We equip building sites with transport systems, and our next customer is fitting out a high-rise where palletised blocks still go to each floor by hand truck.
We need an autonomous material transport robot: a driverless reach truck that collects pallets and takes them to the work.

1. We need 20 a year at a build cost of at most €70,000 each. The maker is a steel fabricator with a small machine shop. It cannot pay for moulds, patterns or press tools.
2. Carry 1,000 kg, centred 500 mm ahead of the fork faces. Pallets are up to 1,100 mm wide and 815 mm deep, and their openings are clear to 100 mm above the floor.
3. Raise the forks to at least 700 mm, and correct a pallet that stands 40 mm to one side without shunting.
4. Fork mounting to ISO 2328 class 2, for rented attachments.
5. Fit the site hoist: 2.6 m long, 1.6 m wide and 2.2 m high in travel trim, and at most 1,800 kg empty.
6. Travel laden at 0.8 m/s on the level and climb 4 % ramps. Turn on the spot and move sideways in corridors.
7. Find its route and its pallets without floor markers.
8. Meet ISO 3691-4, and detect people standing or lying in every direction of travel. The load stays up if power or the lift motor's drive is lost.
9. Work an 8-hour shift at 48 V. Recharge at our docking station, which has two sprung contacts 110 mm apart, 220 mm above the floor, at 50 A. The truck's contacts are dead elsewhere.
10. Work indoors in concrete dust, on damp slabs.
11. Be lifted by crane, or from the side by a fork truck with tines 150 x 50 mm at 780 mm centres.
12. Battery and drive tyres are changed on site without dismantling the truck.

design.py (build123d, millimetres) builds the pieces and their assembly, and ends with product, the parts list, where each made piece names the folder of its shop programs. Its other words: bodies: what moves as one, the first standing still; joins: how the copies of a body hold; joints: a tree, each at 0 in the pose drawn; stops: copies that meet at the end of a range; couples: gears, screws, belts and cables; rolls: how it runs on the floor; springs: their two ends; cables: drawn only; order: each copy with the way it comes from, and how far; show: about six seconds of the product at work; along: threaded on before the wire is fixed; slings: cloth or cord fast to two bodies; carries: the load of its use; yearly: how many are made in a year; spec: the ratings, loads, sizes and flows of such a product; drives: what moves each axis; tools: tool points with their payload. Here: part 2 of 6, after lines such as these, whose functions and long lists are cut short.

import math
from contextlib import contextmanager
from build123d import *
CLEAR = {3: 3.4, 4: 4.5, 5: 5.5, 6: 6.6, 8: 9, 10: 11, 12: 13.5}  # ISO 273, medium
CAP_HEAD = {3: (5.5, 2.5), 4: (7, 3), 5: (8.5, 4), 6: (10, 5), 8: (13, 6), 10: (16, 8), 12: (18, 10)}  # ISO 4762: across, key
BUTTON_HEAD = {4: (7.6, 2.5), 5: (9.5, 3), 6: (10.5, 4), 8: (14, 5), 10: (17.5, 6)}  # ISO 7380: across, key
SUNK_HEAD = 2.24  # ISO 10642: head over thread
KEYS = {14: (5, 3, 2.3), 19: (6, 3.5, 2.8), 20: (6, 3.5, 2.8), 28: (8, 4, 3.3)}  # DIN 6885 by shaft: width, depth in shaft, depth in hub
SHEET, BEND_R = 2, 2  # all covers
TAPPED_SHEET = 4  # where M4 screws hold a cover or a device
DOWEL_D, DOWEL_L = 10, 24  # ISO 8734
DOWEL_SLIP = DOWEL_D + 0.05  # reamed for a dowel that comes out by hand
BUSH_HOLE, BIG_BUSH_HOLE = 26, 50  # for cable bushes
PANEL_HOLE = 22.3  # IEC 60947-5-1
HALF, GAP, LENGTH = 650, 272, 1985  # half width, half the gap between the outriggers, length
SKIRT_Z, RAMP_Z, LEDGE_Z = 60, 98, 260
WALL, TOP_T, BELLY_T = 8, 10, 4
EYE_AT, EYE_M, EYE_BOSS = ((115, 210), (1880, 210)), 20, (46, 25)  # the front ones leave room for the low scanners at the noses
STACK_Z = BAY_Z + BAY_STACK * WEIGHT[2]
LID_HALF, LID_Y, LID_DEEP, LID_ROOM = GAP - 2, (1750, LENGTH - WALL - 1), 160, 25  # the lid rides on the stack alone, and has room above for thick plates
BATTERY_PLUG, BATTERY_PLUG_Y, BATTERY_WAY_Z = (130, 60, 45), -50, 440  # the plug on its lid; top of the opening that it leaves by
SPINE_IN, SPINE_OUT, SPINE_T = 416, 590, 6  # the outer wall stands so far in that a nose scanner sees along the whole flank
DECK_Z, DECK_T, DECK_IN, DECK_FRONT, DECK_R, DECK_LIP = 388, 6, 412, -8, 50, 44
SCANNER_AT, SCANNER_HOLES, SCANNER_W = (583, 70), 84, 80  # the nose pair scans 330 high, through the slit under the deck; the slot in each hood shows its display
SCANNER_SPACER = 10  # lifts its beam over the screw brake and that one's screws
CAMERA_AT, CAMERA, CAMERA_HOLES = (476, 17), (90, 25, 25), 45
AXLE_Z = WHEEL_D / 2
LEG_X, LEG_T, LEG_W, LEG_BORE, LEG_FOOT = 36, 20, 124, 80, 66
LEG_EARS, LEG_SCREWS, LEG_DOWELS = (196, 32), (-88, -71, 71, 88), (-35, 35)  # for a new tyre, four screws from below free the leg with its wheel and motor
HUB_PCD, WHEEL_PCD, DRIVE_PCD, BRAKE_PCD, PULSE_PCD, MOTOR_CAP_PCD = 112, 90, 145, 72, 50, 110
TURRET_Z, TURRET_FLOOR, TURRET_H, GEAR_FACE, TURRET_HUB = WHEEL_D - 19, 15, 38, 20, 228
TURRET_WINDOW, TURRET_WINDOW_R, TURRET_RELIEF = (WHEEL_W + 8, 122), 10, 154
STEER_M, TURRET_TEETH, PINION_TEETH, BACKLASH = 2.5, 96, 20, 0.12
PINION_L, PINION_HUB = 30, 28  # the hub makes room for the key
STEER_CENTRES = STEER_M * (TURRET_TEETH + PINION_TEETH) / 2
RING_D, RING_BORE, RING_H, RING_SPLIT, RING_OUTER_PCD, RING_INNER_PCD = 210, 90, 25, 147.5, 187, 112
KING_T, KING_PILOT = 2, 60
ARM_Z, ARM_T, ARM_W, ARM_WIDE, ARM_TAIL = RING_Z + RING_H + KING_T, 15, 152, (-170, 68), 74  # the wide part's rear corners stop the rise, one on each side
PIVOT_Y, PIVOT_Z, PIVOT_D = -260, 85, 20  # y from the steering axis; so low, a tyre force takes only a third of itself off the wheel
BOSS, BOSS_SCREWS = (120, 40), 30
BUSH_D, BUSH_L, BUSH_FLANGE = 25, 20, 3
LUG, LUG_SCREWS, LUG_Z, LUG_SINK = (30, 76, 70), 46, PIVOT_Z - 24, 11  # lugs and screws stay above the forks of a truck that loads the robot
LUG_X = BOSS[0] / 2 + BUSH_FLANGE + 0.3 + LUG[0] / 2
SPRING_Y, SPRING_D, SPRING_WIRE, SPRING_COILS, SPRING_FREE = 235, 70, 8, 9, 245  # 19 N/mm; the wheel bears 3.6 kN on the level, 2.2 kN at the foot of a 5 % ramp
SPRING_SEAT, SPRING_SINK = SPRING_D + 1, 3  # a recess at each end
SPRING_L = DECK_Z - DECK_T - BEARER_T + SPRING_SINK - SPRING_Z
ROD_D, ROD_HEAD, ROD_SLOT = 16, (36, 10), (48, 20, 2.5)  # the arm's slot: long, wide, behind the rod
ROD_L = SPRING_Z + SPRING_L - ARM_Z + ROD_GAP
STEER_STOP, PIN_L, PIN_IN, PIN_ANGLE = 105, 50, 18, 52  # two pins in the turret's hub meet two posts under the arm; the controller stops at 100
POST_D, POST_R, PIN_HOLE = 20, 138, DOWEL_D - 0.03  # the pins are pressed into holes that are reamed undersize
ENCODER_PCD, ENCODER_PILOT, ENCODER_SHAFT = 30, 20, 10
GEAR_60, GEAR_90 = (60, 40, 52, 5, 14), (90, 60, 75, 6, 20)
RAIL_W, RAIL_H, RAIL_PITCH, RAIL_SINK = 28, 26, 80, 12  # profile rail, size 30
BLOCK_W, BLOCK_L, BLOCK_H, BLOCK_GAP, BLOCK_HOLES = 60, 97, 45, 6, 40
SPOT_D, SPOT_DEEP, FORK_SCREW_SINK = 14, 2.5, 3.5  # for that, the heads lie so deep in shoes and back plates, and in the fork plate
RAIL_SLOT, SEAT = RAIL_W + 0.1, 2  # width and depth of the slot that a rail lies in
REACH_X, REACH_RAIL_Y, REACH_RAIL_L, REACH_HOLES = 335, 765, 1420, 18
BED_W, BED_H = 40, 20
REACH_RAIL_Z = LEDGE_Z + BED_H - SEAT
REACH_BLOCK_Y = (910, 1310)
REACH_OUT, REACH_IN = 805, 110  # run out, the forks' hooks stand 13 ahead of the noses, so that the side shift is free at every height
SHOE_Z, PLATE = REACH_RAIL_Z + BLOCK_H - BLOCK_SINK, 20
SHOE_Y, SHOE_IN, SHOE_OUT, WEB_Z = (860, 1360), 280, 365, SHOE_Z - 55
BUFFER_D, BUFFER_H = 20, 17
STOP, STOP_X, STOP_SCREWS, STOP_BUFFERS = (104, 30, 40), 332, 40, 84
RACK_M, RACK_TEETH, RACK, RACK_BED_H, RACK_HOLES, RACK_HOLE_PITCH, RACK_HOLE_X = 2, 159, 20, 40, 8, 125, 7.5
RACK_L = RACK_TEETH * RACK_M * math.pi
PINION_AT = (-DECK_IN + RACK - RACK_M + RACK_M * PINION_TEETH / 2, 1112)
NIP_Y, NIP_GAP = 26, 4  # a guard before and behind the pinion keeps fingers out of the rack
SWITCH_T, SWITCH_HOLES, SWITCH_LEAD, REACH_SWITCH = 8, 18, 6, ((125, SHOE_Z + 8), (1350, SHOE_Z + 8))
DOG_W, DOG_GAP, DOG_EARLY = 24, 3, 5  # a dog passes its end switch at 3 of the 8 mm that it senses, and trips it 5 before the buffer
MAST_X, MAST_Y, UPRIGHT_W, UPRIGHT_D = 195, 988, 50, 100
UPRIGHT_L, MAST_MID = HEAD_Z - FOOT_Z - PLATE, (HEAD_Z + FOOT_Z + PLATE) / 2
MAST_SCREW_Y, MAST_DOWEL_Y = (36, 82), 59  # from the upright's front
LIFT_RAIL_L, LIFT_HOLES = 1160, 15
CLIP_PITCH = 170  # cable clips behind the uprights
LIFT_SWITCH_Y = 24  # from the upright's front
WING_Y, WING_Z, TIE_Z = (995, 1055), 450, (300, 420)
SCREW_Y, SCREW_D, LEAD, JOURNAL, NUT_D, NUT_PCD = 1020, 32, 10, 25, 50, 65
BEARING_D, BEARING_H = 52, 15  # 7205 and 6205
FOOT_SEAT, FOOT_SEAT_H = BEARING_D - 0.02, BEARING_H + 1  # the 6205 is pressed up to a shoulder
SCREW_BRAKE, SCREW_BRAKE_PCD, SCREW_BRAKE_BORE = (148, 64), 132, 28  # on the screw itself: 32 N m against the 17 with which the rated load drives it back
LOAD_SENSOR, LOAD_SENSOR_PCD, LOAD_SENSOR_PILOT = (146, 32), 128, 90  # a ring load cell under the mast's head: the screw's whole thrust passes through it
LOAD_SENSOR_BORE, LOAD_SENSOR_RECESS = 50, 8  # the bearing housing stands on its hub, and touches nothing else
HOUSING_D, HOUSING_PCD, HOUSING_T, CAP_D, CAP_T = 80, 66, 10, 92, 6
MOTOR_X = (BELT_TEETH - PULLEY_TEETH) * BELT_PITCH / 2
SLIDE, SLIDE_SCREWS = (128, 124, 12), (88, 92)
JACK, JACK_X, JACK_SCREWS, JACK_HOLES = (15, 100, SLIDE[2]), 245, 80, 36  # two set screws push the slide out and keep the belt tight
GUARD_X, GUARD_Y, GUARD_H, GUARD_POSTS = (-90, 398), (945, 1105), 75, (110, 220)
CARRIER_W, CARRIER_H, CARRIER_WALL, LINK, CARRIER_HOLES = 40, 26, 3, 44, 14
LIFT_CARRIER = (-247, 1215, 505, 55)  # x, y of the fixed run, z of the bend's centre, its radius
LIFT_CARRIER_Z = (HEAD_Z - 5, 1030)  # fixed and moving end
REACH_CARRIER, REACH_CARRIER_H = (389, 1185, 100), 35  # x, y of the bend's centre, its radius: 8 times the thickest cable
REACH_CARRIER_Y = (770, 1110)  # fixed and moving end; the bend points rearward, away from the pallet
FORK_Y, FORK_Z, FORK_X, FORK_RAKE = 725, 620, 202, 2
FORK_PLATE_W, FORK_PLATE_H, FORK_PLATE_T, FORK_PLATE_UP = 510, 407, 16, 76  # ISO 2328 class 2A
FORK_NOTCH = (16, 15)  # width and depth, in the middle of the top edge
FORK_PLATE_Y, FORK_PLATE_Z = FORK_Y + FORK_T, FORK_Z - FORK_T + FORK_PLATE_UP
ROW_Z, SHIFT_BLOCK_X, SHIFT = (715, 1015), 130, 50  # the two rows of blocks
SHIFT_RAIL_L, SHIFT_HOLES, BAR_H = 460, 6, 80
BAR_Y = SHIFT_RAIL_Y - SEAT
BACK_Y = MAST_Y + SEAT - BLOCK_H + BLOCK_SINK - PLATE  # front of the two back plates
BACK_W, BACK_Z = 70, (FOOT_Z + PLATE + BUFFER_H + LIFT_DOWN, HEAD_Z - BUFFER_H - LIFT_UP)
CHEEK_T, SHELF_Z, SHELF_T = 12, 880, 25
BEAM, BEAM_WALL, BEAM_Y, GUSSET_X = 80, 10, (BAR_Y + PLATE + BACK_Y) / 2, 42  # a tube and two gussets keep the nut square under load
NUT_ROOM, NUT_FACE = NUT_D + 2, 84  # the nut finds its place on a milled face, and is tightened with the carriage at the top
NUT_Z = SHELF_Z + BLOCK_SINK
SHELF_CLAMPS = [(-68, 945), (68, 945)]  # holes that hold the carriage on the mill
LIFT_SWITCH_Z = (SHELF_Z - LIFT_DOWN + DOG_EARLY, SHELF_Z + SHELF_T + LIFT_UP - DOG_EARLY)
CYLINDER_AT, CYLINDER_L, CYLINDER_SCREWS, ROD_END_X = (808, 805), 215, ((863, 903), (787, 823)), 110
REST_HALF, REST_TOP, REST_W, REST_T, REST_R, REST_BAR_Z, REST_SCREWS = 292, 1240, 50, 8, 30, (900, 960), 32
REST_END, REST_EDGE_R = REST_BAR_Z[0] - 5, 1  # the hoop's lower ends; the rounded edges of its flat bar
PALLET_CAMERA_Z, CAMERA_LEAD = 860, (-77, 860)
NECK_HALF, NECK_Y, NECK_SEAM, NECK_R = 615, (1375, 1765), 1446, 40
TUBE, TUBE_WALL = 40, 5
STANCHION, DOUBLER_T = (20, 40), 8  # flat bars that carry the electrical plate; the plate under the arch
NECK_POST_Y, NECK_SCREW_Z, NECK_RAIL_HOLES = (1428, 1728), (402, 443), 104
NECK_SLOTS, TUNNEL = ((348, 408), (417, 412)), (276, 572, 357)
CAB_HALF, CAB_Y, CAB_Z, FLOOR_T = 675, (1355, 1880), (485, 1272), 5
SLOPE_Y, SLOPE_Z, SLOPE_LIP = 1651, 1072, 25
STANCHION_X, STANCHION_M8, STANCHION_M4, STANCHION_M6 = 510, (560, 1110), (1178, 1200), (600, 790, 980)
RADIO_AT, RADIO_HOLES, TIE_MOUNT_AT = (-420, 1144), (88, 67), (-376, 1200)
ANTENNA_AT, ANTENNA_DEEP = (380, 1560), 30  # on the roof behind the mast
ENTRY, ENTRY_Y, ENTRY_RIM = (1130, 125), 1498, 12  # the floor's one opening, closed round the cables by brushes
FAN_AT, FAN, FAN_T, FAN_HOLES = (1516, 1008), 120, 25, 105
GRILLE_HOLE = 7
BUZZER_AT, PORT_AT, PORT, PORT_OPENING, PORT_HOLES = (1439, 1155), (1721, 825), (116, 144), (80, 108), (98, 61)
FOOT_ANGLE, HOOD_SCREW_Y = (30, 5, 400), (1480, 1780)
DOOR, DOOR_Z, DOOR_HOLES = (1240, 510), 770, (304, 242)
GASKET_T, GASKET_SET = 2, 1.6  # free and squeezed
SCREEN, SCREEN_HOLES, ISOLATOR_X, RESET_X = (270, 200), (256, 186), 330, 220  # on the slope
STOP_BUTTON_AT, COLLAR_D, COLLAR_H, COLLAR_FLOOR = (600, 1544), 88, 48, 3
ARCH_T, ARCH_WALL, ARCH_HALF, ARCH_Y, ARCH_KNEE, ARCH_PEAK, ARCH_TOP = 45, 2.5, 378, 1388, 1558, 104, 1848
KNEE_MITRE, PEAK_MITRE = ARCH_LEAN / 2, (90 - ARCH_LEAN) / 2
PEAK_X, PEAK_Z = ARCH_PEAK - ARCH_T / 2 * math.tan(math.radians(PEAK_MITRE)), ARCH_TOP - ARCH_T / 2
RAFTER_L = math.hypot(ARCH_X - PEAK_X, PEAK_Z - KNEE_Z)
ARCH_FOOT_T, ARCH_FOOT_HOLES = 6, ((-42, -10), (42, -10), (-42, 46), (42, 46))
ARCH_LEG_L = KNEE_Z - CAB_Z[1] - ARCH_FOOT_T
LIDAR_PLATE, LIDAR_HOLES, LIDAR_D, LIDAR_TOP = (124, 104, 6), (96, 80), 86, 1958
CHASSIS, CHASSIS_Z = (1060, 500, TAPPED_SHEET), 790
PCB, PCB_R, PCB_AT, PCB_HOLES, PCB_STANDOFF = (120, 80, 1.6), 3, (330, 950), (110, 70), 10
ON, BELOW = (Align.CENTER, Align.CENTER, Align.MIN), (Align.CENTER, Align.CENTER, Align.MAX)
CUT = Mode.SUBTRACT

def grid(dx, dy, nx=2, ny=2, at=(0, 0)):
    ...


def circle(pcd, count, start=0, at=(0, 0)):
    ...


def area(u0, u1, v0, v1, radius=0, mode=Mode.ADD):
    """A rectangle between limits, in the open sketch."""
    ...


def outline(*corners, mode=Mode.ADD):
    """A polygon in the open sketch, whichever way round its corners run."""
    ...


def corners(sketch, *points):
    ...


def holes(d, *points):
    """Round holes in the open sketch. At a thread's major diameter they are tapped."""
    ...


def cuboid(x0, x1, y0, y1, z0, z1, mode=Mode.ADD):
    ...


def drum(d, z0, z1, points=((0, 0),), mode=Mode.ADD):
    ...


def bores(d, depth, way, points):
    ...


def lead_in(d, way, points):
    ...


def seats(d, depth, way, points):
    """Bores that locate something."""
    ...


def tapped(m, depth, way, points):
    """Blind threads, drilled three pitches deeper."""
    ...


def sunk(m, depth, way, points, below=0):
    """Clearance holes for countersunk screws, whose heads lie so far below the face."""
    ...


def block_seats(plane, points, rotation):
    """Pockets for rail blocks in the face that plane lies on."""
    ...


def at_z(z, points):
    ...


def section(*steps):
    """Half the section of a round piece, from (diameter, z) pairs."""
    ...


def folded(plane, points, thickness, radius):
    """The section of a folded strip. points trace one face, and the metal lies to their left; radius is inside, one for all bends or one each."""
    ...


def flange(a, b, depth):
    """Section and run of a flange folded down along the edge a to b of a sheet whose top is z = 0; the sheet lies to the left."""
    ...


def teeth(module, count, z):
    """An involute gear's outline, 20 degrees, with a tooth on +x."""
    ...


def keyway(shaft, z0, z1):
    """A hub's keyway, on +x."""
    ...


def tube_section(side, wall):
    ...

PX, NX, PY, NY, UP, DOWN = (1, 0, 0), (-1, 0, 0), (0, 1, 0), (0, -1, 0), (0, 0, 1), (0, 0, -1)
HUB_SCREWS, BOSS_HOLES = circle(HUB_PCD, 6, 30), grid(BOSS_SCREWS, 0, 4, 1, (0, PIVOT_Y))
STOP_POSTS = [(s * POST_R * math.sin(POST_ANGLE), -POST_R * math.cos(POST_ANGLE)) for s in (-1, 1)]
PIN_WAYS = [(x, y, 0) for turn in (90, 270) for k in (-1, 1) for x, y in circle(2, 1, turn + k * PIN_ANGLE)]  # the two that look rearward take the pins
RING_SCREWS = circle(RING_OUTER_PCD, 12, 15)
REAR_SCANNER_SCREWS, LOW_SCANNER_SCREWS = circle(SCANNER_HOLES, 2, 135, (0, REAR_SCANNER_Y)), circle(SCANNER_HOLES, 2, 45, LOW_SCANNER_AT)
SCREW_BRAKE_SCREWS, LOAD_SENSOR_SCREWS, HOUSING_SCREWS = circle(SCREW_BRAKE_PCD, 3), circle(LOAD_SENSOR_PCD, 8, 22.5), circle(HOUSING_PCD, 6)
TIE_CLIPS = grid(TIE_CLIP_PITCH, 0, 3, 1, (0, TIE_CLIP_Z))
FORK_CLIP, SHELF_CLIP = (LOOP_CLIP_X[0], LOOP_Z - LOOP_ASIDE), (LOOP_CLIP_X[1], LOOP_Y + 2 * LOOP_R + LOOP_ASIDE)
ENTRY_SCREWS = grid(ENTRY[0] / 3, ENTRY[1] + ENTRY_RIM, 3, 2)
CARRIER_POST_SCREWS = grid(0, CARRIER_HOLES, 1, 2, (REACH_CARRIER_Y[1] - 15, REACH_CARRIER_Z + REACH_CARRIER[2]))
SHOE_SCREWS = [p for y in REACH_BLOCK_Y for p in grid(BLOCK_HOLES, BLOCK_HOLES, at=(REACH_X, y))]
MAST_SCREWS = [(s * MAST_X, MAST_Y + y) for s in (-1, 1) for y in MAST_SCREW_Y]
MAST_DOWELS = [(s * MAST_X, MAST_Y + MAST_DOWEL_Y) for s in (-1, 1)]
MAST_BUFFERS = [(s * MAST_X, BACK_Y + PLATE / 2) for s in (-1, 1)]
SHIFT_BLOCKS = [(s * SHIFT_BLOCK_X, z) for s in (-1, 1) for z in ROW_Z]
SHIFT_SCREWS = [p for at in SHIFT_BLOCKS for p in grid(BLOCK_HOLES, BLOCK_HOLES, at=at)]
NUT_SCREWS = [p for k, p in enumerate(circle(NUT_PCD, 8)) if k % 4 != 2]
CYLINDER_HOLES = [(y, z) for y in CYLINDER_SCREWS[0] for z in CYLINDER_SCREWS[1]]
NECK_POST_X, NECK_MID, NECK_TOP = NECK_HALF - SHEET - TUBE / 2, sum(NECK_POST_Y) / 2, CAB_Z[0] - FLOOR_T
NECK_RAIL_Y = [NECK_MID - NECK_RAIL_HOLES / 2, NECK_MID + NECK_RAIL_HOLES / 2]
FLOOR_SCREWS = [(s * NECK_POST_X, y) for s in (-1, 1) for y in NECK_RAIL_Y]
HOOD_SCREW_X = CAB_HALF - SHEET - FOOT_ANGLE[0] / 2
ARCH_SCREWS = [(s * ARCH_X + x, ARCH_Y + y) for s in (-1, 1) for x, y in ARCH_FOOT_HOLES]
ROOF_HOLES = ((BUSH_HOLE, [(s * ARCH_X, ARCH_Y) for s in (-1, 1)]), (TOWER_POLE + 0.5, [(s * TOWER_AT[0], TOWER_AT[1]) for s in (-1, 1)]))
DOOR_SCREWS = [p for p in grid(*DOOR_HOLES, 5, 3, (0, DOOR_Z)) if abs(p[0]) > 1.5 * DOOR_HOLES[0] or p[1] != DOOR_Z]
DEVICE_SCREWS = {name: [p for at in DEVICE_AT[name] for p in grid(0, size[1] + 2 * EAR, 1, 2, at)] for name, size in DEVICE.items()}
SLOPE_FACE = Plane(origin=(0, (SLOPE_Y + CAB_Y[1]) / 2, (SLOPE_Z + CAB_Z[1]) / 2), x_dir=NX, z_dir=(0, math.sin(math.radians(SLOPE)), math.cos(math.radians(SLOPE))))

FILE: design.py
# ---------------------------------------------------------------- steer-drive module
def make_drive_leg():
    """Origin on the axle, at the gearbox's face; y up."""
    top = TURRET_Z - AXLE_Z
    with BuildPart() as leg:
        with BuildSketch() as face:
            area(-LEG_W / 2, LEG_W / 2, -LEG_FOOT, top)
            fillet(face.vertices().group_by(Axis.Y)[0], 12)
            area(-LEG_EARS[0] / 2, LEG_EARS[0] / 2, top - LEG_EARS[1], top)
            holes(LEG_BORE, (0, 0))
            holes(CLEAR[8], *HUB_SCREWS)
            holes(8, *circle(DRIVE_PCD, 4, 45))
        extrude(amount=LEG_T)
        lead_in(LEG_BORE, UP, [(0, 0, LEG_T)])
        lead_in(LEG_BORE, DOWN, [(0, 0, 0)])
        bores(14, 9, UP, at_z(LEG_T, HUB_SCREWS))
        bores(CLEAR[10], LEG_EARS[1], PY, [(x, top, LEG_T / 2) for x in LEG_SCREWS])
        seats(DOWEL_D, DOWEL_L / 2 + 1, PY, [(x, top, LEG_T / 2) for x in LEG_DOWELS])
    return leg.part


def make_turret():
    rim, low = STEER_M * (TURRET_TEETH - 2.5) - 1, TURRET_H - GEAR_FACE
    with BuildPart() as turret:
        revolve(section((0, 0), (TURRET_HUB - 2, 0), (TURRET_HUB, 1), (TURRET_HUB, low), (rim, low), (rim, TURRET_H), (0, TURRET_H)))
        extrude(teeth(STEER_M, TURRET_TEETH, low), GEAR_FACE)
        revolve(section((0, TURRET_FLOOR - 1), (TURRET_RELIEF, TURRET_FLOOR - 1), (TURRET_RELIEF, TURRET_FLOOR), (RING_D + 0.15, TURRET_FLOOR), (RING_D + 0.15, TURRET_H - 1), (RING_D + 2, TURRET_H), (0, TURRET_H)), mode=CUT)
        with BuildSketch():
            RectangleRounded(*TURRET_WINDOW, TURRET_WINDOW_R)  # the wheel's crown comes through
        extrude(amount=TURRET_FLOOR, mode=CUT)
        drum(8, 0, TURRET_FLOOR, RING_SCREWS, CUT)
        drum(10, 0, TURRET_FLOOR, [(LEG_X + LEG_T / 2, y) for y in LEG_SCREWS], CUT)
        seats(DOWEL_SLIP, TURRET_FLOOR, DOWN, [(LEG_X + LEG_T / 2, y, 0) for y in LEG_DOWELS])
        for way in PIN_WAYS:  # one piece serves both sides
            bores(PIN_HOLE, PIN_IN + 1, way, [Vector(way) * TURRET_HUB / 2 + Vector(0, 0, TURRET_FLOOR / 2)])
    return turret.part


def make_king_flange():
    low, high = RING_BORE - 0.04, KING_PILOT - 0.04
    with BuildPart() as king:
        revolve(section((40, -8), (low - 1.6, -8), (low, -7.2), (low, 0), (135, 0), (135, KING_T), (high, KING_T), (high, 11.2), (high - 1.6, 12), (40, 12)))
        drum(CLEAR[8], 0, KING_T, circle(RING_INNER_PCD, 12, 15), CUT)
    return king.part


def make_swing_plate():
    front, back, (y0, y1) = PIVOT_Y - BOSS[1] / 2, SPRING_Y + SPRING_SEAT / 2 + 5, ARM_WIDE
    half = [(BOSS[0] / 2, front), (BOSS[0] / 2, y0 - 30), (ARM_W / 2, y0), (ARM_W / 2, y1), (ARM_TAIL / 2, y1), (ARM_TAIL / 2, back)]
    with BuildPart() as plate:
        with BuildSketch() as face:
            outline(*half, *[(-x, y) for x, y in half[::-1]])
            fillet(corners(face, (-ARM_TAIL / 2, y1), (ARM_TAIL / 2, y1)), 3)
            fillet(face.vertices().group_by(Axis.Y)[-1], 15)
            holes(KING_PILOT, (0, 0))
            holes(24, (0, -STEER_CENTRES))
            holes(ENCODER_PILOT, (0, STEER_CENTRES))
            with Locations((0, SPRING_Y + ROD_SLOT[2])):
                SlotOverall(*ROD_SLOT[:2], rotation=90, mode=CUT)
        extrude(amount=ARM_T)
        bores(SPRING_SEAT, SPRING_SINK, UP, [(0, SPRING_Y, ARM_T)])
        seats(GEAR_60[1], 3.5, UP, [(0, -STEER_CENTRES, ARM_T)])
        lead_in(ENCODER_PILOT, UP, [(0, STEER_CENTRES, ARM_T)])
        lead_in(KING_PILOT, DOWN, [(0, 0, 0)])
        sunk(8, ARM_T, UP, at_z(ARM_T, circle(RING_INNER_PCD, 12, 15)))
        sunk(10, ARM_T, UP, at_z(ARM_T, BOSS_HOLES + STOP_POSTS))
        sunk(5, ARM_T, DOWN, at_z(0, circle(GEAR_60[2], 4, 45, (0, -STEER_CENTRES))))
        sunk(3, ARM_T, DOWN, at_z(0, circle(ENCODER_PCD, 3, 90, (0, STEER_CENTRES))))
    return plate.part


def make_stop_post():
    """Origin under the swing plate."""
    end = TURRET_Z - ARM_Z
    with BuildPart() as post:
        revolve(section((0, 0), (POST_D, 0), (POST_D, end + 1), (POST_D - 2, end), (0, end)))
        tapped(10, 22, UP, [(0, 0, 0)])
    return post.part


def make_pivot_boss():
    """Origin on the pivot."""
    (w, t), top = BOSS, ARM_Z - PIVOT_Z
    with BuildPart() as boss:
        cuboid(-w / 2, w / 2, -t / 2, t / 2, -t / 2, top)
        for s in (-1, 1):
            seats(BUSH_D, w / 2, (s, 0, 0), [(s * w / 2, 0, 0)])
        tapped(10, 22, UP, [(x, 0, top) for x, _ in BOSS_HOLES])
    return boss.part


def make_pivot_lug():
    low = LUG_Z - PIVOT_Z
    with BuildPart() as lug:
        cuboid(-LUG[0] / 2, LUG[0] / 2, -LUG[1] / 2, LUG[1] / 2, low, low + LUG[2])
        for s in (-1, 1):
            seats(PIVOT_D, LUG[0] / 2, (s, 0, 0), [(s * LUG[0] / 2, 0, 0)])
        for d, depth in ((CLEAR[10], LUG[2]), (18, LUG_SINK)):
            bores(d, depth, DOWN, at_z(low, grid(0, LUG_SCREWS, 1, 2)))
        bores(8, -low, DOWN, [(0, 0, low)])
    return lug.part


def make_pivot_pin():
    d, half = PIVOT_D - 0.04, LUG_X + LUG[0] / 2
    with BuildPart() as pin:
        revolve(section((0, -half), (d - 2, -half), (d, 1 - half), (d, half - 1), (d - 2, half), (0, half)))
    return pin.part


def make_spring_rod():
    """Origin at the bridge. It guides the spring."""
    with BuildPart() as rod:
        revolve(section((0, 0), (ROD_D - 1, 0), (ROD_D, -0.5), (ROD_D, 0.5 - ROD_L), (ROD_D - 1, -ROD_L), (0, -ROD_L)))
        tapped(10, 25, UP, [(0, 0, 0)])
        tapped(10, 25, DOWN, [(0, 0, -ROD_L)])
    return rod.part


def make_rod_head():
    """It stops the arm's drop."""
    d, h = ROD_HEAD
    with BuildPart() as head:
        drum(d, 0, h)
        sunk(10, h, UP, [(0, 0, h)])
    return head.part


def make_wheel_spring():
    with BuildPart() as spring:
        drum(SPRING_D, 0, SPRING_L)
        drum(SPRING_D - 2 * SPRING_WIRE, 0, SPRING_L, mode=CUT)
    return spring.part


def pinion(module):
    with BuildPart() as gear:
        extrude(teeth(module, PINION_TEETH, 0), GEAR_FACE)
        drum(PINION_HUB, GEAR_FACE, PINION_L)
        seats(GEAR_60[4], PINION_L, DOWN, [(0, 0, 0)])
        keyway(GEAR_60[4], 0, PINION_L)
    return gear.part


def make_steering_pinion():
    return pinion(STEER_M)


def make_reach_pinion():
    return pinion(RACK_M)


def make_encoder_gear():
    with BuildPart() as gear:
        extrude(teeth(STEER_M, PINION_TEETH, 0), GEAR_FACE / 2)
        drum(26, GEAR_FACE / 2, 22)
        seats(ENCODER_SHAFT, 22, DOWN, [(0, 0, 0)])
        bores(4, 13, PX, [(13, 0, 16)])
    return gear.part


def make_end_washer():
    with BuildPart() as washer:
        with BuildSketch():
            Circle(13)
            holes(CLEAR[5], (0, 0))
        extrude(amount=3)
    return washer.part


# ---------------------------------------------------------------- reach
def make_rail_bed():
    with BuildPart() as bed:
        Box(REACH_RAIL_L, BED_W, BED_H, align=ON)
        cuboid(-REACH_RAIL_L / 2, REACH_RAIL_L / 2, -RAIL_SLOT / 2, RAIL_SLOT / 2, BED_H - SEAT, BED_H, CUT)
        drum(8, 0, BED_H, grid(RAIL_PITCH, 0, REACH_HOLES, 1), CUT)
    return bed.part


def make_rack_bed():
    with BuildPart() as bed:
        Box(RACK_HOLES * RACK_HOLE_PITCH, RACK - 5, RACK_BED_H, align=ON)
        tapped(6, 16, UP, at_z(RACK_BED_H, grid(RACK_HOLE_PITCH, 0, RACK_HOLES, 1)))
    return bed.part


def make_rack():
    """Its back lies on y = 0, the teeth point to +y."""
    step, slope = math.pi * RACK_M, math.tan(math.radians(20))
    gap = lambda depth: (step / 4 + BACKLASH / 2 + (RACK_M - depth) * slope, RACK - depth)
    (top, tip), (low, root) = gap(0), gap(2.25 * RACK_M)
    with BuildPart() as rack:
        with BuildSketch():
            flanks = [p for x, _ in grid(step, 0, RACK_TEETH, 1) for p in ((x - top, tip), (x - low, root), (x + low, root), (x + top, tip))]
            outline((-RACK_L / 2, 0), (-RACK_L / 2, RACK), *flanks, (RACK_L / 2, RACK), (RACK_L / 2, 0))
            holes(CLEAR[6], *grid(RACK_HOLE_PITCH, 0, RACK_HOLES, 1, (0, RACK_HOLE_X)))
        extrude(amount=RACK)
        bores(11, 7, UP, at_z(RACK, grid(RACK_HOLE_PITCH, 0, RACK_HOLES, 1, (0, RACK_HOLE_X))))
    return rack.part


def make_end_stop():
    with BuildPart() as stop:
        Box(*STOP, align=ON)
        drum(CLEAR[10], 0, STOP[2], grid(STOP_SCREWS, 0, 2, 1), CUT)
        tapped(6, 14, PY, [(x, STOP[1] / 2, 26) for x, _ in grid(STOP_BUFFERS, 0, 2, 1)])
    return stop.part


def make_near_shoe():
    (x, y), dog = PINION_AT, SWITCH_T + DOG_GAP - SPINE_IN
    front, rear = REACH_SWITCH[0][0] + REACH_OUT - DOG_EARLY, REACH_SWITCH[1][0] - REACH_IN + DOG_EARLY
    with BuildPart() as shoe:
        with BuildSketch():
            area(-SHOE_OUT, -SHOE_IN, *SHOE_Y)
            area(4 - DECK_IN, -SHOE_IN, y - 45, y + 45, 10)  # seat of the reach gearbox
            area(dog, -SHOE_OUT, front, front + DOG_W)  # dogs for the two end switches
            area(dog, -SHOE_OUT, rear - DOG_W, rear)
            holes(CLEAR[8], *[(-u, v) for u, v in SHOE_SCREWS])
            holes(24, PINION_AT)
        extrude(amount=PLATE)
        block_seats(Plane.XY, [(-REACH_X, v) for v in REACH_BLOCK_Y], 90)
        bores(SPOT_D, SPOT_DEEP, UP, [(-u, v, PLATE) for u, v in SHOE_SCREWS])
        seats(GEAR_60[1], 3.5, UP, [(x, y, PLATE)])
        sunk(5, PLATE, DOWN, at_z(0, circle(GEAR_60[2], 4, 45, PINION_AT)))
    return shoe.part


def make_far_shoe():
    seat, y = REACH_CARRIER[0] - CARRIER_W / 2, REACH_CARRIER_Y[1] - 15
    with BuildPart() as shoe:
        with BuildSketch():
            area(SHOE_IN, SHOE_OUT, *SHOE_Y)
            area(SHOE_IN, seat, y - 20, y + 20)  # the carrier post stands here
            holes(CLEAR[8], *SHOE_SCREWS)
        extrude(amount=PLATE)
        block_seats(Plane.XY, [(REACH_X, v) for v in REACH_BLOCK_Y], 90)
        bores(SPOT_D, SPOT_DEEP, UP, at_z(PLATE, SHOE_SCREWS))
    return shoe.part


def make_carrier_post():
    """Drawn in (y, z): the reach carrier's moving end is screwed to it."""
    y, z = CARRIER_POST_SCREWS[1]
    with BuildPart() as post:
        with BuildSketch():
            area(y - 15, y + 15, SHOE_Z + PLATE, z + 12)
            holes(5, *CARRIER_POST_SCREWS)
        extrude(amount=WALL)
    return post.part


def make_shoe_web():
    with BuildPart() as web:
        Box(SHOE_Y[1] - SHOE_Y[0], PLATE, SHOE_Z - WEB_Z, align=ON)
    return web.part


def make_nip_guard():
    """Drawn in (x, z): it fills the room under the near shoe, from the rack over the rail to the web."""
    rack, web, bed = RACK + NIP_GAP - DECK_IN, -SHOE_IN - PLATE, -REACH_X - BED_W / 2 - NIP_GAP
    rail, over = RAIL_W / 2 + 2 * NIP_GAP - REACH_X, REACH_RAIL_Z + RAIL_H + NIP_GAP
    low = LEDGE_Z + BED_H + NIP_GAP
    with BuildPart() as guard:
        with BuildSketch():
            outline((rack, SHOE_Z), (web, SHOE_Z), (web, low), (rail, low), (rail, over), (bed, over), (bed, WEB_Z), (rack, WEB_Z))
        extrude(amount=WALL)
    return guard.part


def make_wing():
    inner, top = MAST_X + UPRIGHT_W / 2, SHOE_Z + PLATE
    with BuildPart() as wing:
        with BuildSketch():
            outline((inner, WEB_Z), (SHOE_IN, WEB_Z), (SHOE_IN, top), (SHOE_OUT - 8, top), (SHOE_OUT - 8, top + 50), (SHOE_IN - 10, WING_Z), (inner, WING_Z))
        extrude(amount=PLATE)
    return wing.part


# ---------------------------------------------------------------- mast
def make_upright():
    """Lies along x with the rail's face up, on z = 0. Its ends seat head and foot, and are milled square to the rail's slot after welding."""
    half = UPRIGHT_L / 2
    with BuildPart() as bar:
        Box(UPRIGHT_L, UPRIGHT_W, UPRIGHT_D, align=BELOW)
        cuboid(-half, half, -RAIL_SLOT / 2, RAIL_SLOT / 2, -SEAT, 0, CUT)
        tapped(8, 18, UP, at_z(-SEAT, grid(RAIL_PITCH, 0, LIFT_HOLES, 1)))
        tapped(5, 12, DOWN, at_z(-UPRIGHT_D, grid(CLIP_PITCH, 0, 3, 1)))
        tapped(4, 8, DOWN, at_z(-UPRIGHT_D, grid(CLIP_PITCH, 0, 2, 1)))
        for s in (-1, 1):
            tapped(12, 28, (s, 0, 0), [(s * half, 0, -y) for y in MAST_SCREW_Y])
            seats(DOWEL_D, DOWEL_L / 2 + 1, (s, 0, 0), [(s * half, 0, -MAST_DOWEL_Y)])
        tapped(4, 8, PY, [(x, UPRIGHT_W / 2, -LIFT_SWITCH_Y) for z in LIFT_SWITCH_Z for x, _ in grid(SWITCH_HOLES, 0, 2, 1, (z - MAST_MID, 0))])
    return bar.part


def make_mast_tie():
    with BuildPart() as tie:
        with BuildSketch():
            area(-MAST_X - 10, MAST_X + 10, *TIE_Z, 5)
        extrude(amount=PLATE)
        tapped(5, 12, DOWN, at_z(0, TIE_CLIPS))
    return tie.part


def mast_end():
    """What foot and head share: the seats of the uprights and the buffers."""
    outer = MAST_X + UPRIGHT_W / 2
    area(-outer, outer, SCREW_Y - 58, MAST_Y + UPRIGHT_D)
    for x, y in MAST_BUFFERS:
        area(x - UPRIGHT_W / 2, x + UPRIGHT_W / 2, y - 15, SCREW_Y, 8)
    holes(6, *MAST_BUFFERS)


def make_mast_foot():
    with BuildPart() as foot:
        with BuildSketch():
            mast_end()
            with Locations((0, SCREW_Y)):
                Circle(SCREW_BRAKE[0] / 2 + 4)
            holes(6, *[(x, y + SCREW_Y) for x, y in SCREW_BRAKE_SCREWS])
        extrude(amount=PLATE)
        sunk(5, PLATE, DOWN, at_z(0, LOW_SCANNER_SCREWS))
        bores(BEARING_D - 7, PLATE, DOWN, [(0, SCREW_Y, 0)])
        seats(FOOT_SEAT, FOOT_SEAT_H, DOWN, [(0, SCREW_Y, 0)])
        seats(DOWEL_D, DOWEL_L / 2 + 1, UP, at_z(PLATE, MAST_DOWELS))
        sunk(12, PLATE, DOWN, at_z(0, MAST_SCREWS))
    return foot.part


def make_scanner_spacer():
    with BuildPart() as spacer:
        with BuildSketch():
            RectangleRounded(SCANNER_W, SCANNER_W, 8)
            holes(CLEAR[5], *circle(SCANNER_HOLES, 2, 45))
        extrude(amount=SCANNER_SPACER)
    return spacer.part


def make_mast_head():
    seat, y = LIFT_CARRIER[0] + CARRIER_W / 2, LIFT_CARRIER[1]
    with BuildPart() as head:
        with BuildSketch():
            area(*GUARD_X, *GUARD_Y, 4)
            area(seat, seat + 35, MAST_Y + UPRIGHT_D - 10, y + 18, 4)  # arm for the cable carrier
            mast_end()
            with Locations((MOTOR_X, SCREW_Y)):
                SlotOverall(GEAR_90[0] + 14, GEAR_90[0] + 4, mode=CUT)
            holes(8, *grid(*SLIDE_SCREWS, at=(MOTOR_X, SCREW_Y)))
            holes(8, *[(u, v + SCREW_Y) for u, v in LOAD_SENSOR_SCREWS])
            holes(6, *[(x, SCREW_Y) for x in GUARD_POSTS], *grid(0, JACK_HOLES, 1, 2, (JACK_X, SCREW_Y)))
        extrude(amount=PLATE)
        seats(LOAD_SENSOR_PILOT, PLATE, DOWN, [(0, SCREW_Y, 0)])
        seats(DOWEL_D, DOWEL_L / 2 + 1, DOWN, at_z(0, MAST_DOWELS))
        sunk(12, PLATE, UP, at_z(PLATE, MAST_SCREWS))
        tapped(5, 12, NX, [(seat, v, PLATE / 2) for v, _ in grid(CARRIER_HOLES, 0, 2, 1, (y, 0))])
    return head.part


def make_bearing_housing():
    """Origin on the load cell's hub; the two angular contact bearings stand on its shoulder."""
    pilot, floor, top = LOAD_SENSOR_BORE - 0.04, LOAD_SENSOR_RECESS, LOAD_SENSOR_RECESS + 2 * BEARING_H
    with BuildPart() as housing:
        revolve(section((45, -3), (pilot - 1, -3), (pilot, -2.5), (pilot, 0), (HOUSING_D - 1, 0), (HOUSING_D, 0.5), (HOUSING_D, top - 0.5), (HOUSING_D - 1, top),
                        (BEARING_D + 1.6, top), (BEARING_D, top - 0.8), (BEARING_D, floor), (45, floor)))
        drum(CLEAR[6], 0, top, HOUSING_SCREWS, CUT)
    return housing.part


def make_bearing_cap():
    with BuildPart() as cap:
        with BuildSketch():
            Circle(CAP_D / 2)
            holes(45, (0, 0))
            holes(CLEAR[6], *HOUSING_SCREWS)
        extrude(amount=CAP_T)
    return cap.part


def make_motor_slide():
    w, h, t = SLIDE
    with BuildPart() as slide:
        with BuildSketch():
            RectangleRounded(w, h, 8)
            holes(34, (0, 0))
            with Locations(*grid(*SLIDE_SCREWS)):
                SlotOverall(CLEAR[8] + 8, CLEAR[8], mode=CUT)  # the belt is tightened along these
        extrude(amount=t)
        seats(GEAR_90[1], 3.5, DOWN, [(0, 0, 0)])
        sunk(6, t, UP, at_z(t, circle(GEAR_90[2], 4, 45)))
    return slide.part


def make_jack_block():
    w, _, h = JACK
    with BuildPart() as block:
        Box(*JACK, align=ON)
        drum(CLEAR[6], 0, h, grid(0, JACK_HOLES, 1, 2), CUT)
        bores(6, w, NX, [(-w / 2, y, h / 2) for _, y in grid(0, JACK_SCREWS, 1, 2)])
    return block.part


def make_belt_guard():
    fold = SHEET + BEND_R
    (x0, x1), (y0, y1) = [(a + fold, b - fold) for a, b in (GUARD_X, GUARD_Y)]
    rim = [(x0, y0), (x1, y0), (x1, y1), (x0, y1)]
    with BuildPart() as guard:
        with BuildSketch(Plane.XY.offset(-SHEET)):
            outline(*rim)
            holes(CLEAR[6], *[(x, SCREW_Y) for x in GUARD_POSTS])
        extrude(amount=SHEET)
        for a, b in zip(rim, rim[1:] + rim[:1]):
            profile, length, way = flange(a, b, GUARD_H + SHEET - 0.5)
            extrude(profile, length, dir=way)
    return guard.part

# ---------------------------------------------------------------- lift carriage and fork plate
def make_back_plate():
    screws = [p for z in ROW_Z for p in grid(BLOCK_HOLES, BLOCK_HOLES, at=(0, z))]
    with BuildPart() as plate:
        with BuildSketch():
            area(-BACK_W / 2, BACK_W / 2, *BACK_Z)
            holes(CLEAR[8], *screws)
        extrude(amount=PLATE)
        block_seats(Plane.XY, [(0, z) for z in ROW_Z], 90)
        bores(SPOT_D, SPOT_DEEP, UP, at_z(PLATE, screws))
    return plate.part


def make_cheek():
    with BuildPart() as plate:
        with BuildSketch():
            area(BAR_Y + PLATE, BACK_Y, ROW_Z[0] - BAR_H / 2 + 8, ROW_Z[1] + BAR_H / 2 - 8)
            holes(CLEAR[8], *CYLINDER_HOLES)
        extrude(amount=CHEEK_T)
    return plate.part


def make_cross_bar():
    with BuildPart() as bar:
        Box(SHIFT_RAIL_L, BAR_H, PLATE, align=ON)
        cuboid(-SHIFT_RAIL_L / 2, SHIFT_RAIL_L / 2, -RAIL_SLOT / 2, RAIL_SLOT / 2, PLATE - SEAT, PLATE, CUT)
        drum(8, 0, PLATE, grid(RAIL_PITCH, 0, SHIFT_HOLES, 1), CUT)
        drum(15, 0, PLATE, [p for s in (-1, 1) for p in grid(BLOCK_HOLES, BLOCK_HOLES, at=(s * MAST_X, 0))], CUT)  # a key reaches the lift blocks' screws
    return bar.part


def make_nut_shelf():
    half, front, back = MAST_X - CHEEK_T / 2, BAR_Y + PLATE + 4, BACK_Y - 4
    with BuildPart() as shelf:
        with BuildSketch() as face:
            outline((-half, front), (half, front), (half, back), (90, back), (55, SCREW_Y + 55), (-55, SCREW_Y + 55), (-90, back), (-half, back))
            fillet(corners(face, (90, back), (-90, back), (55, SCREW_Y + 55), (-55, SCREW_Y + 55)), 25)
            dog = MAST_Y + LIFT_SWITCH_Y + 2
            area(0, MAST_X - UPRIGHT_W / 2 - SWITCH_T - DOG_GAP, dog - DOG_W / 2, dog + DOG_W / 2)  # dog for the two end switches
            holes(NUT_ROOM, (0, SCREW_Y))
            holes(CLEAR[8], *SHELF_CLAMPS)
            holes(8, *[(x, y + SCREW_Y) for x, y in NUT_SCREWS])
        extrude(amount=SHELF_T)
        bores(NUT_FACE, NUT_Z - SHELF_Z, DOWN, [(0, SCREW_Y, 0)])
        tapped(4, 8, DOWN, [(*SHELF_CLIP, 0)])
    return shelf.part


def make_nut_beam():
    with BuildPart() as beam:
        extrude(tube_section(BEAM, BEAM_WALL), MAST_X - CHEEK_T / 2, both=True)
    return beam.part


def make_nut_gusset():
    """Drawn in (y, z): it stands on the shelf beside the nut and reaches over the beam."""
    low, back, end = SHELF_Z + SHELF_T, BEAM_Y + BEAM / 2, SCREW_Y + 35
    top, front = low + BEAM, BEAM_Y - BEAM / 2 + BEAM_WALL
    with BuildPart() as gusset:
        with BuildSketch():
            outline((back, low), (end, low), (end, low + 25), (back + 25, top + 35), (front, top + 35), (front, top), (back, top))
        extrude(amount=CHEEK_T)
    return gusset.part


def make_carrier_arm():
    y, z = LIFT_CARRIER[1] - 2 * LIFT_CARRIER[3], LIFT_CARRIER_Z[1] + 15
    with BuildPart() as arm:
        with BuildSketch():
            area(BACK_Y - 6, y + 18, z - 14, z + 14, 3)
            holes(5, *grid(CARRIER_HOLES, 0, 2, 1, (y, z)))
        extrude(amount=WALL)
    return arm.part


def make_fork_plate():
    """Drawn in (x, z); its face, which the forks lean on, is up."""
    top = FORK_PLATE_Z + FORK_PLATE_H
    with BuildPart() as plate:
        with BuildSketch():
            area(-FORK_PLATE_W / 2, FORK_PLATE_W / 2, FORK_PLATE_Z, top, 3)
            area(-80, 80, FORK_PLATE_Z + 40, PALLET_CAMERA_Z - 85, 20, CUT)  # window
            area(-FORK_NOTCH[0] / 2, FORK_NOTCH[0] / 2, top - FORK_NOTCH[1], top, mode=CUT)  # it holds a rented attachment sideways
            holes(BUSH_HOLE, CAMERA_LEAD)
            holes(CLEAR[4], *grid(CAMERA_HOLES, 0, 2, 1, (0, PALLET_CAMERA_Z)))
        extrude(amount=FORK_PLATE_T)
        block_seats(Plane.XY, SHIFT_BLOCKS, 0)
        sunk(8, FORK_PLATE_T, UP, at_z(FORK_PLATE_T, SHIFT_SCREWS), FORK_SCREW_SINK)
        tapped(4, 8, DOWN, [(*FORK_CLIP, 0)])
        tapped(8, 16, PY, [(s * FORK_X, top, FORK_PLATE_T / 2) for s in (-1, 1)])
    return plate.part


def make_shift_lug():
    y, z = CYLINDER_AT
    with BuildPart() as lug:
        with BuildSketch() as face:
            area(FORK_PLATE_Y + FORK_PLATE_T, y + 22, z - 25, z + 25)
            fillet(face.vertices().group_by(Axis.X)[-1], 12)
            holes(CLEAR[12], CYLINDER_AT)
        extrude(amount=CHEEK_T)
    return lug.part


def make_backrest_bar():
    half = REST_HALF - REST_T
    with BuildPart() as bar:
        Box(2 * half, PLATE, REST_BAR_Z[1] - REST_BAR_Z[0])
        for s in (-1, 1):
            tapped(8, 16, (s, 0, 0), [(s * half, 0, z) for z, _ in grid(REST_SCREWS, 0, 2, 1)])
    return bar.part


def make_backrest():
    with BuildPart() as hoop:
        run = [(REST_HALF, REST_END), (REST_HALF, REST_TOP), (-REST_HALF, REST_TOP), (-REST_HALF, REST_END)]
        extrude(folded(Plane.XZ, run, REST_T, REST_R), REST_W, dir=PY)
        fillet([e for e in hoop.faces().filter_by(Plane.XZ).edges() if e.center().Z > REST_END + 1], REST_EDGE_R)
        for s in (-1, 1):
            bores(CLEAR[8], REST_T, (s, 0, 0), [(s * REST_HALF, 15, z) for z, _ in grid(REST_SCREWS, 0, 2, 1, (sum(REST_BAR_Z) / 2, 0))])
    return hoop.part


# ---------------------------------------------------------------- neck and cabinet: tubes lie along x
def make_neck_post():
    with BuildPart() as post:
        extrude(tube_section(TUBE, TUBE_WALL), NECK_TOP - LEDGE_Z)
        bores(5, TUBE_WALL, UP, [(z - LEDGE_Z, 0, TUBE / 2) for z in NECK_SCREW_Z])
    return post.part


def make_neck_rail():
    with BuildPart() as rail:
        extrude(tube_section(TUBE, TUBE_WALL), (NECK_POST_Y[1] - NECK_POST_Y[0] - TUBE) / 2, both=True)
        bores(5, TUBE_WALL, UP, at_z(TUBE / 2, grid(NECK_RAIL_HOLES, 0, 2, 1)))
    return rail.part


def make_neck_front():
    y, height = NECK_Y[0], NECK_TOP - LEDGE_Z - 1
    with BuildPart() as panel:
        run = [(-NECK_HALF, NECK_SEAM - 0.5), (-NECK_HALF, y), (NECK_HALF, y), (NECK_HALF, NECK_SEAM - 0.5)]
        extrude(folded(Plane.XY.offset(LEDGE_Z + 0.5), run, SHEET, NECK_R - SHEET), height)
        with BuildSketch(Plane.XZ.offset(-y)):
            area(-TUNNEL[0] - 12, TUNNEL[0] + 12, LEDGE_Z - 10, BATTERY_WAY_Z, 6)  # the battery passes here
            for s in (-1, 1):
                area(s * TUNNEL[0], s * (TUNNEL[1] - 12), LEDGE_Z - 10, TUNNEL[2], 6)  # shoes, carrier and cables pass here
                with Locations(*[(s * x, z) for x, z in NECK_SLOTS]):
                    SlotOverall(50, 12, rotation=90)
        extrude(amount=-SHEET, mode=CUT)
        for s in (-1, 1):
            bores(CLEAR[5], SHEET, (s, 0, 0), [(s * NECK_HALF, NECK_POST_Y[0], z) for z in NECK_SCREW_Z])
    return panel.part


def make_neck_back():
    y, height = NECK_Y[1], NECK_TOP - LEDGE_Z - 1
    with BuildPart() as panel:
        run = [(NECK_HALF, NECK_SEAM + 0.5), (NECK_HALF, y), (-NECK_HALF, y), (-NECK_HALF, NECK_SEAM + 0.5)]
        extrude(folded(Plane.XY.offset(LEDGE_Z + 0.5), run, SHEET, BEND_R), height)
        with BuildSketch(Plane.XZ.offset(-y)):
            area(-GAP, GAP, LEDGE_Z - 10, STACK_Z + LID_ROOM, 6)  # the counterweights pass here
        extrude(amount=SHEET, mode=CUT)
        for s in (-1, 1):
            screws = [(NECK_POST_Y[1], z) for z in NECK_SCREW_Z] + [(v, NECK_SCREW_Z[0]) for v in NECK_RAIL_Y]
            bores(CLEAR[5], SHEET, (s, 0, 0), [(s * NECK_HALF, v, z) for v, z in screws])
    return panel.part


def make_cabinet_floor():
    with BuildPart() as floor:
        with BuildSketch():
            area(-CAB_HALF, CAB_HALF, *CAB_Y, 3)
            with Locations((0, ENTRY_Y)):
                RectangleRounded(*ENTRY, 10, mode=CUT)
            holes(4, *[(x, y + ENTRY_Y) for x, y in ENTRY_SCREWS])
            holes(CLEAR[5], *FLOOR_SCREWS)
            holes(CLEAR[5], *[(s * HOOD_SCREW_X, y) for s in (-1, 1) for y in HOOD_SCREW_Y])
        extrude(amount=FLOOR_T)
    return floor.part


def make_stanchion():
    """Its front face is up."""
    with BuildPart() as post:
        Box(CAB_Z[1] - CAB_Z[0] - SHEET - DOUBLER_T, *STANCHION, align=(Align.MIN, Align.CENTER, Align.CENTER))
        for m, heights, s in ((8, STANCHION_M8, 1), (4, STANCHION_M4, 1), (6, STANCHION_M6, -1)):
            tapped(m, m + 4, (0, 0, s), [(z - CAB_Z[0], 0, s * STANCHION[1] / 2) for z in heights])
    return post.part


def make_electrical_plate():
    w, h, t = CHASSIS
    with BuildPart() as plate:
        with BuildSketch():
            area(-w / 2, w / 2, CHASSIS_Z - h / 2, CHASSIS_Z + h / 2, 5)
            holes(CLEAR[6], *[(s * STANCHION_X, z) for s in (-1, 1) for z in STANCHION_M6])
            holes(4, *[p for points in DEVICE_SCREWS.values() for p in points])
            holes(3, *grid(*PCB_HOLES, at=PCB_AT))
        extrude(amount=t)
    return plate.part


def make_cabinet_shell():
    """Front, roof and slope in one sheet."""
    (y0, y1), (z0, z1) = CAB_Y, CAB_Z
    with BuildPart() as shell:
        run = [(y1, SLOPE_Z - SLOPE_LIP), (y1, SLOPE_Z), (SLOPE_Y, z1), (y0, z1), (y0, z0)]
        extrude(folded(Plane.YZ, run, SHEET, BEND_R), CAB_HALF - SHEET, both=True)
        for d, points in (*[(d + 1, points) for d, points in ROOF_HOLES], (CLEAR[8], ARCH_SCREWS), (PANEL_HOLE, [(s * STOP_BUTTON_AT[0], STOP_BUTTON_AT[1]) for s in (-1, 1)] + [ANTENNA_AT])):
            bores(d, SHEET, UP, at_z(z1, points))
        bores(CLEAR[8], SHEET, NY, [(s * STANCHION_X, y0, z) for s in (-1, 1) for z in STANCHION_M8])
        small = [(s * STANCHION_X, z) for s in (-1, 1) for z in STANCHION_M4] + grid(*RADIO_HOLES, at=RADIO_AT) + [TIE_MOUNT_AT]
        bores(CLEAR[4], SHEET, NY, [(x, y0, z) for x, z in small])
        with BuildSketch(SLOPE_FACE):
            RectangleRounded(SCREEN[0] - 28, SCREEN[1] - 28, 3)
            with Locations(*grid(*SCREEN_HOLES)):
                Circle(CLEAR[4] / 2)
            with Locations((-ISOLATOR_X, 0), (-RESET_X, 0)):
                Circle(PANEL_HOLE / 2)
        extrude(amount=-SHEET, mode=CUT)
    return shell.part


def cabinet_side(near):
    (y0, y1), (z0, z1) = CAB_Y, CAB_Z
    with BuildPart() as side:
        with BuildSketch() as face:
            outline((y0, z0), (y1, z0), (y1, SLOPE_Z), (SLOPE_Y, z1), (y0, z1))
            fillet(corners(face, (y1, SLOPE_Z), (SLOPE_Y, z1), (y0, z1)), SHEET + BEND_R)
            holes(CLEAR[4], *grid(FAN_HOLES, FAN_HOLES, at=FAN_AT))
            holes(GRILLE_HOLE, *[p for p in grid(10, 10, 10, 10, FAN_AT) if math.dist(p, FAN_AT) < 58])  # the fan's grille
            if near:
                holes(PANEL_HOLE, BUZZER_AT)
                holes(CLEAR[4], *grid(*PORT_HOLES, 2, 3, PORT_AT))
                with Locations(PORT_AT):
                    RectangleRounded(*PORT_OPENING, 5, mode=CUT)
        extrude(amount=SHEET)
    return side.part


def make_near_cabinet_side():
    return cabinet_side(True)


def make_far_cabinet_side():
    return cabinet_side(False)


def make_port_cover():
    with BuildPart() as cover:
        with BuildSketch():
            RectangleRounded(*PORT, 4)
            holes(CLEAR[4], *grid(*PORT_HOLES, 2, 3))
        extrude(amount=SHEET)
    return cover.part


def make_port_frame():
    with BuildPart() as ring:
        with BuildSketch():
            RectangleRounded(*PORT, 4)
            RectangleRounded(*PORT_OPENING, 5, mode=CUT)
            holes(4, *grid(*PORT_HOLES, 2, 3))
        extrude(amount=TAPPED_SHEET)
    return ring.part


def make_cabinet_back():
    with BuildPart() as frame:
        with BuildSketch():
            area(SHEET - CAB_HALF, CAB_HALF - SHEET, CAB_Z[0], SLOPE_Z - SLOPE_LIP)
            with Locations((0, DOOR_Z)):
                RectangleRounded(DOOR[0] - 50, DOOR[1] - 50, 15, mode=CUT)
            holes(4, *DOOR_SCREWS)
        extrude(amount=TAPPED_SHEET)
    return frame.part


def make_service_panel():
    with BuildPart() as panel:
        with BuildSketch():
            with Locations((0, DOOR_Z)):
                RectangleRounded(*DOOR, 8)
            holes(CLEAR[4], *DOOR_SCREWS)
        extrude(amount=SHEET)
    return panel.part


def make_panel_gasket():
    with BuildPart() as gasket:
        with BuildSketch():
            with Locations((0, DOOR_Z)):
                RectangleRounded(*DOOR, 8)
                RectangleRounded(DOOR[0] - 50, DOOR[1] - 50, 15, mode=CUT)
            holes(CLEAR[4], *DOOR_SCREWS)
        extrude(amount=GASKET_T)
    return gasket.part


def make_roof_doubler():
    with BuildPart() as plate:
        with BuildSketch():
            area(15 - CAB_HALF, CAB_HALF - 15, CAB_Y[0] + 6, CAB_Y[0] + 105, 4)
            for d, points in (*ROOF_HOLES, (8, ARCH_SCREWS)):
                holes(d, *points)
        extrude(amount=DOUBLER_T)
    return plate.part


def make_hood_foot():
    side, wall, length = FOOT_ANGLE
    with BuildPart() as angle:
        with BuildSketch(Plane.YZ):
            outline((0, 0), (side, 0), (side, wall), (wall, wall), (wall, side), (0, side))
        extrude(amount=length / 2, both=True)
        drum(5, 0, wall, grid(HOOD_SCREW_Y[1] - HOOD_SCREW_Y[0], 0, 2, 1, (0, CAB_HALF - SHEET - HOOD_SCREW_X)), CUT)
    return angle.part


# ---------------------------------------------------------------- sensor arch
def mitred(length, start, end):
    """A length of the arch's tube along x; the mitres make its +y side the longer."""
    a, b = (ARCH_T * math.tan(math.radians(m)) for m in (start, end))
    with BuildPart() as tube:
        extrude(tube_section(ARCH_T, ARCH_WALL), length + ARCH_T, both=True)
        with BuildSketch():
            outline((a, -ARCH_T), (length - b, -ARCH_T), (length + b, ARCH_T), (-a, ARCH_T))
        extrude(amount=ARCH_T, both=True, mode=Mode.INTERSECT)
    return tube.part


def make_arch_leg():
    return mitred(ARCH_LEG_L, 0, KNEE_MITRE)


def make_arch_rafter():
    return mitred(RAFTER_L, KNEE_MITRE, PEAK_MITRE)


def make_arch_peak():
    with BuildPart() as tube:
        add(mitred(2 * PEAK_X, PEAK_MITRE, PEAK_MITRE))
        bores(BUSH_HOLE, ARCH_WALL, PY, [(PEAK_X, ARCH_T / 2, 0)])  # the lidar's cable
    return tube.part


def make_arch_foot():
    with BuildPart() as foot:
        with BuildSketch():
            area(-55, 55, -29, 60, 6)
            holes(BUSH_HOLE + 2, (0, 0))
            holes(CLEAR[8], *ARCH_FOOT_HOLES)
        extrude(amount=ARCH_FOOT_T)
    return foot.part


def make_lidar_plate():
    w, d, t = LIDAR_PLATE
    with BuildPart() as plate:
        with BuildSketch():
            RectangleRounded(w, d, 10)
            holes(BUSH_HOLE + 8, (0, 0))
            holes(5, *grid(*LIDAR_HOLES))
        extrude(amount=t)
    return plate.part


def make_interface_board():
    w, h, t = PCB
    with BuildPart() as board:
        with BuildSketch():
            RectangleRounded(w, h, PCB_R)
            holes(3.2, *grid(*PCB_HOLES))
        extrude(amount=t)
    return board.part


# ---------------------------------------------------------------- bought: fasteners and machine elements
def shank(m, length, start=0):
    return (m, start), (m, 0.6 - length), (m - 1.2, -length), (0, -length)


def socket(key, top, depth):
    with BuildSketch(Plane.XY.offset(top - depth)) as hexagon:
        RegularPolygon(key / 2, 6, major_radius=False)
    extrude(hexagon.sketch, depth, mode=CUT)


def make_cap_screw(m, length):
    d, key = CAP_HEAD[m]
    with BuildPart() as screw:
        revolve(section((0, m), (d - 0.2 * m, m), (d, 0.9 * m), (d, 0), *shank(m, length)))
        socket(key, m, 0.55 * m)
    return screw.part


def make_button_screw(m, length):
    (d, key), h = BUTTON_HEAD[m], 0.55 * m
    with BuildPart() as screw:
        with BuildSketch(Plane.XZ):
            with BuildLine():
                Polyline((0.62 * key, h), (0, h), *[(v / 2, z) for v, z in shank(m, length)[::-1]], (d / 2, 0), (d / 2, 0.15 * h))
                RadiusArc((d / 2, 0.15 * h), (0.62 * key, h), -0.55 * d)
            make_face()
        revolve()
        socket(key, h, 0.6 * h)
    return screw.part


def make_sunk_screw(m, length):
    with BuildPart() as screw:
        revolve(section((0, 0), (SUNK_HEAD * m, 0), *shank(m, length, (1 - SUNK_HEAD) * m / 2)))
        socket(CAP_HEAD[m][1] * 0.8, 0, 0.4 * m)
    return screw.part


def make_set_screw(m, length):
    with BuildPart() as screw:
        revolve(section((0, 0), *shank(m, length)))
        socket(m / 2, 0, 0.5 * m)
    return screw.part


def hexagon_nut(flats, height, bore):
    with BuildPart() as nut:
        with BuildSketch():
            RegularPolygon(flats / 2, 6, major_radius=False)
            holes(bore, (0, 0))
        extrude(amount=height)
    return nut.part


def make_standoff(m, flats, length):
    """Hexagon standoff with a stud below and a thread above."""
    with BuildPart() as post:
        with BuildSketch():
            RegularPolygon(flats / 2, 6, major_radius=False)
        extrude(amount=length)
        drum(m, -m - 2, 0)
        bores(m, 2 * m + 2, UP, [(0, 0, length)])
    return post.part


def ring(bore, d, height):
    with BuildPart() as part:
        revolve(section((bore, 0), (d, 0), (d, height), (bore, height)))
    return part.part


def bearing_ring(d, split, contact=7):
    """One ring of a 52 mm bearing, from its seat d to the split."""
    ridge = [(split, 4), (split + contact, BEARING_H / 2), (split, BEARING_H - 4)]
    with BuildPart() as part:
        revolve(section((d, 0), (split, 0), *ridge, (split, BEARING_H), (d, BEARING_H)))
    return part.part


def make_dowel(d, length):
    with BuildPart() as pin:
        revolve(section((0, 0), (d - 1, 0), (d, 1.6), (d, length - 1.6), (d - 1, length), (0, length)))
    return pin.part


def key_shape(shaft, z, length, mode=Mode.ADD):
    """A parallel key on +x of a shaft along z, or its seat."""
    width, depth, _ = KEYS[shaft]
    with BuildSketch(Plane.YZ.offset(shaft / 2 - depth)) as slot:
        with Locations((0, z)):
            SlotOverall(length, width, rotation=90)
    extrude(slot.sketch, min(width, 7), mode=mode)


def make_key(shaft, length):
    with BuildPart() as key:
        key_shape(shaft, 0, length)
    return key.part


def make_eye_bolt():
    # its ring turns on its screw into the line of the sling; both are drawn as one
    with BuildPart() as eye:
        revolve(section((0, 14), (34, 14), (40, 6), (40, 0), *shank(EYE_M, 30)))
        with Locations((0, 0, 35)):
            Torus(28, 8, rotation=(90, 0, 0))
    return eye.part


def make_buffer():
    with BuildPart() as buffer:
        revolve(section((0, BUFFER_H), (BUFFER_D - 3, BUFFER_H), (BUFFER_D, BUFFER_H - 3), (BUFFER_D, 0), *shank(6, 10)))
    return buffer.part


def make_pivot_bush():
    with BuildPart() as bush:
        revolve(section((PIVOT_D + 0.02, BUSH_FLANGE), (32, BUSH_FLANGE), (32, 0), (BUSH_D + 0.04, 0), (BUSH_D + 0.04, 1 - BUSH_L), (BUSH_D - 1, -BUSH_L), (PIVOT_D + 0.02, -BUSH_L)))
    return bush.part


def make_cable_bush(hole, length):
    """Its flange lies on z = 0."""
    with BuildPart() as bush:  # the ribs that grip in the hole are drawn plain
        revolve(section((hole - 2, 2), (hole + 6, 2), (hole + 6, 0), (hole, 0), (hole, 1 - length), (hole - 1, -length), (hole - 3, -length), (hole - 3, 1.5)))
    return bush.part


def make_lock_nut():
    with BuildPart() as nut:
        revolve(section((JOURNAL, 0), (32, 0), (38, 2), (38, 7), (JOURNAL, 7)))
        with PolarLocations(19, 4):
            Box(4, 5, 14, mode=CUT)
    return nut.part


def make_circlip():
    with BuildPart() as clip:
        drum(31, 0, 1.2)
        drum(23.9, 0, 1.2, mode=CUT)
        cuboid(0, 20, -1.5, 1.5, 0, 1.2, CUT)
    return clip.part


def make_slewing_outer_ring():
    with BuildPart() as outer:
        revolve(section((RING_SPLIT + 0.1, 0), (RING_D - 1, 0), (RING_D, 0.5), (RING_D, RING_H), (RING_SPLIT + 0.1, RING_H), (RING_SPLIT + 0.1, 17.5), (RING_SPLIT + 10.1, 12.5), (RING_SPLIT + 0.1, 7.5)))
        drum(CLEAR[8], 0, RING_H, RING_SCREWS, CUT)
        bores(14, 8.6, UP, at_z(RING_H, RING_SCREWS))
    return outer.part
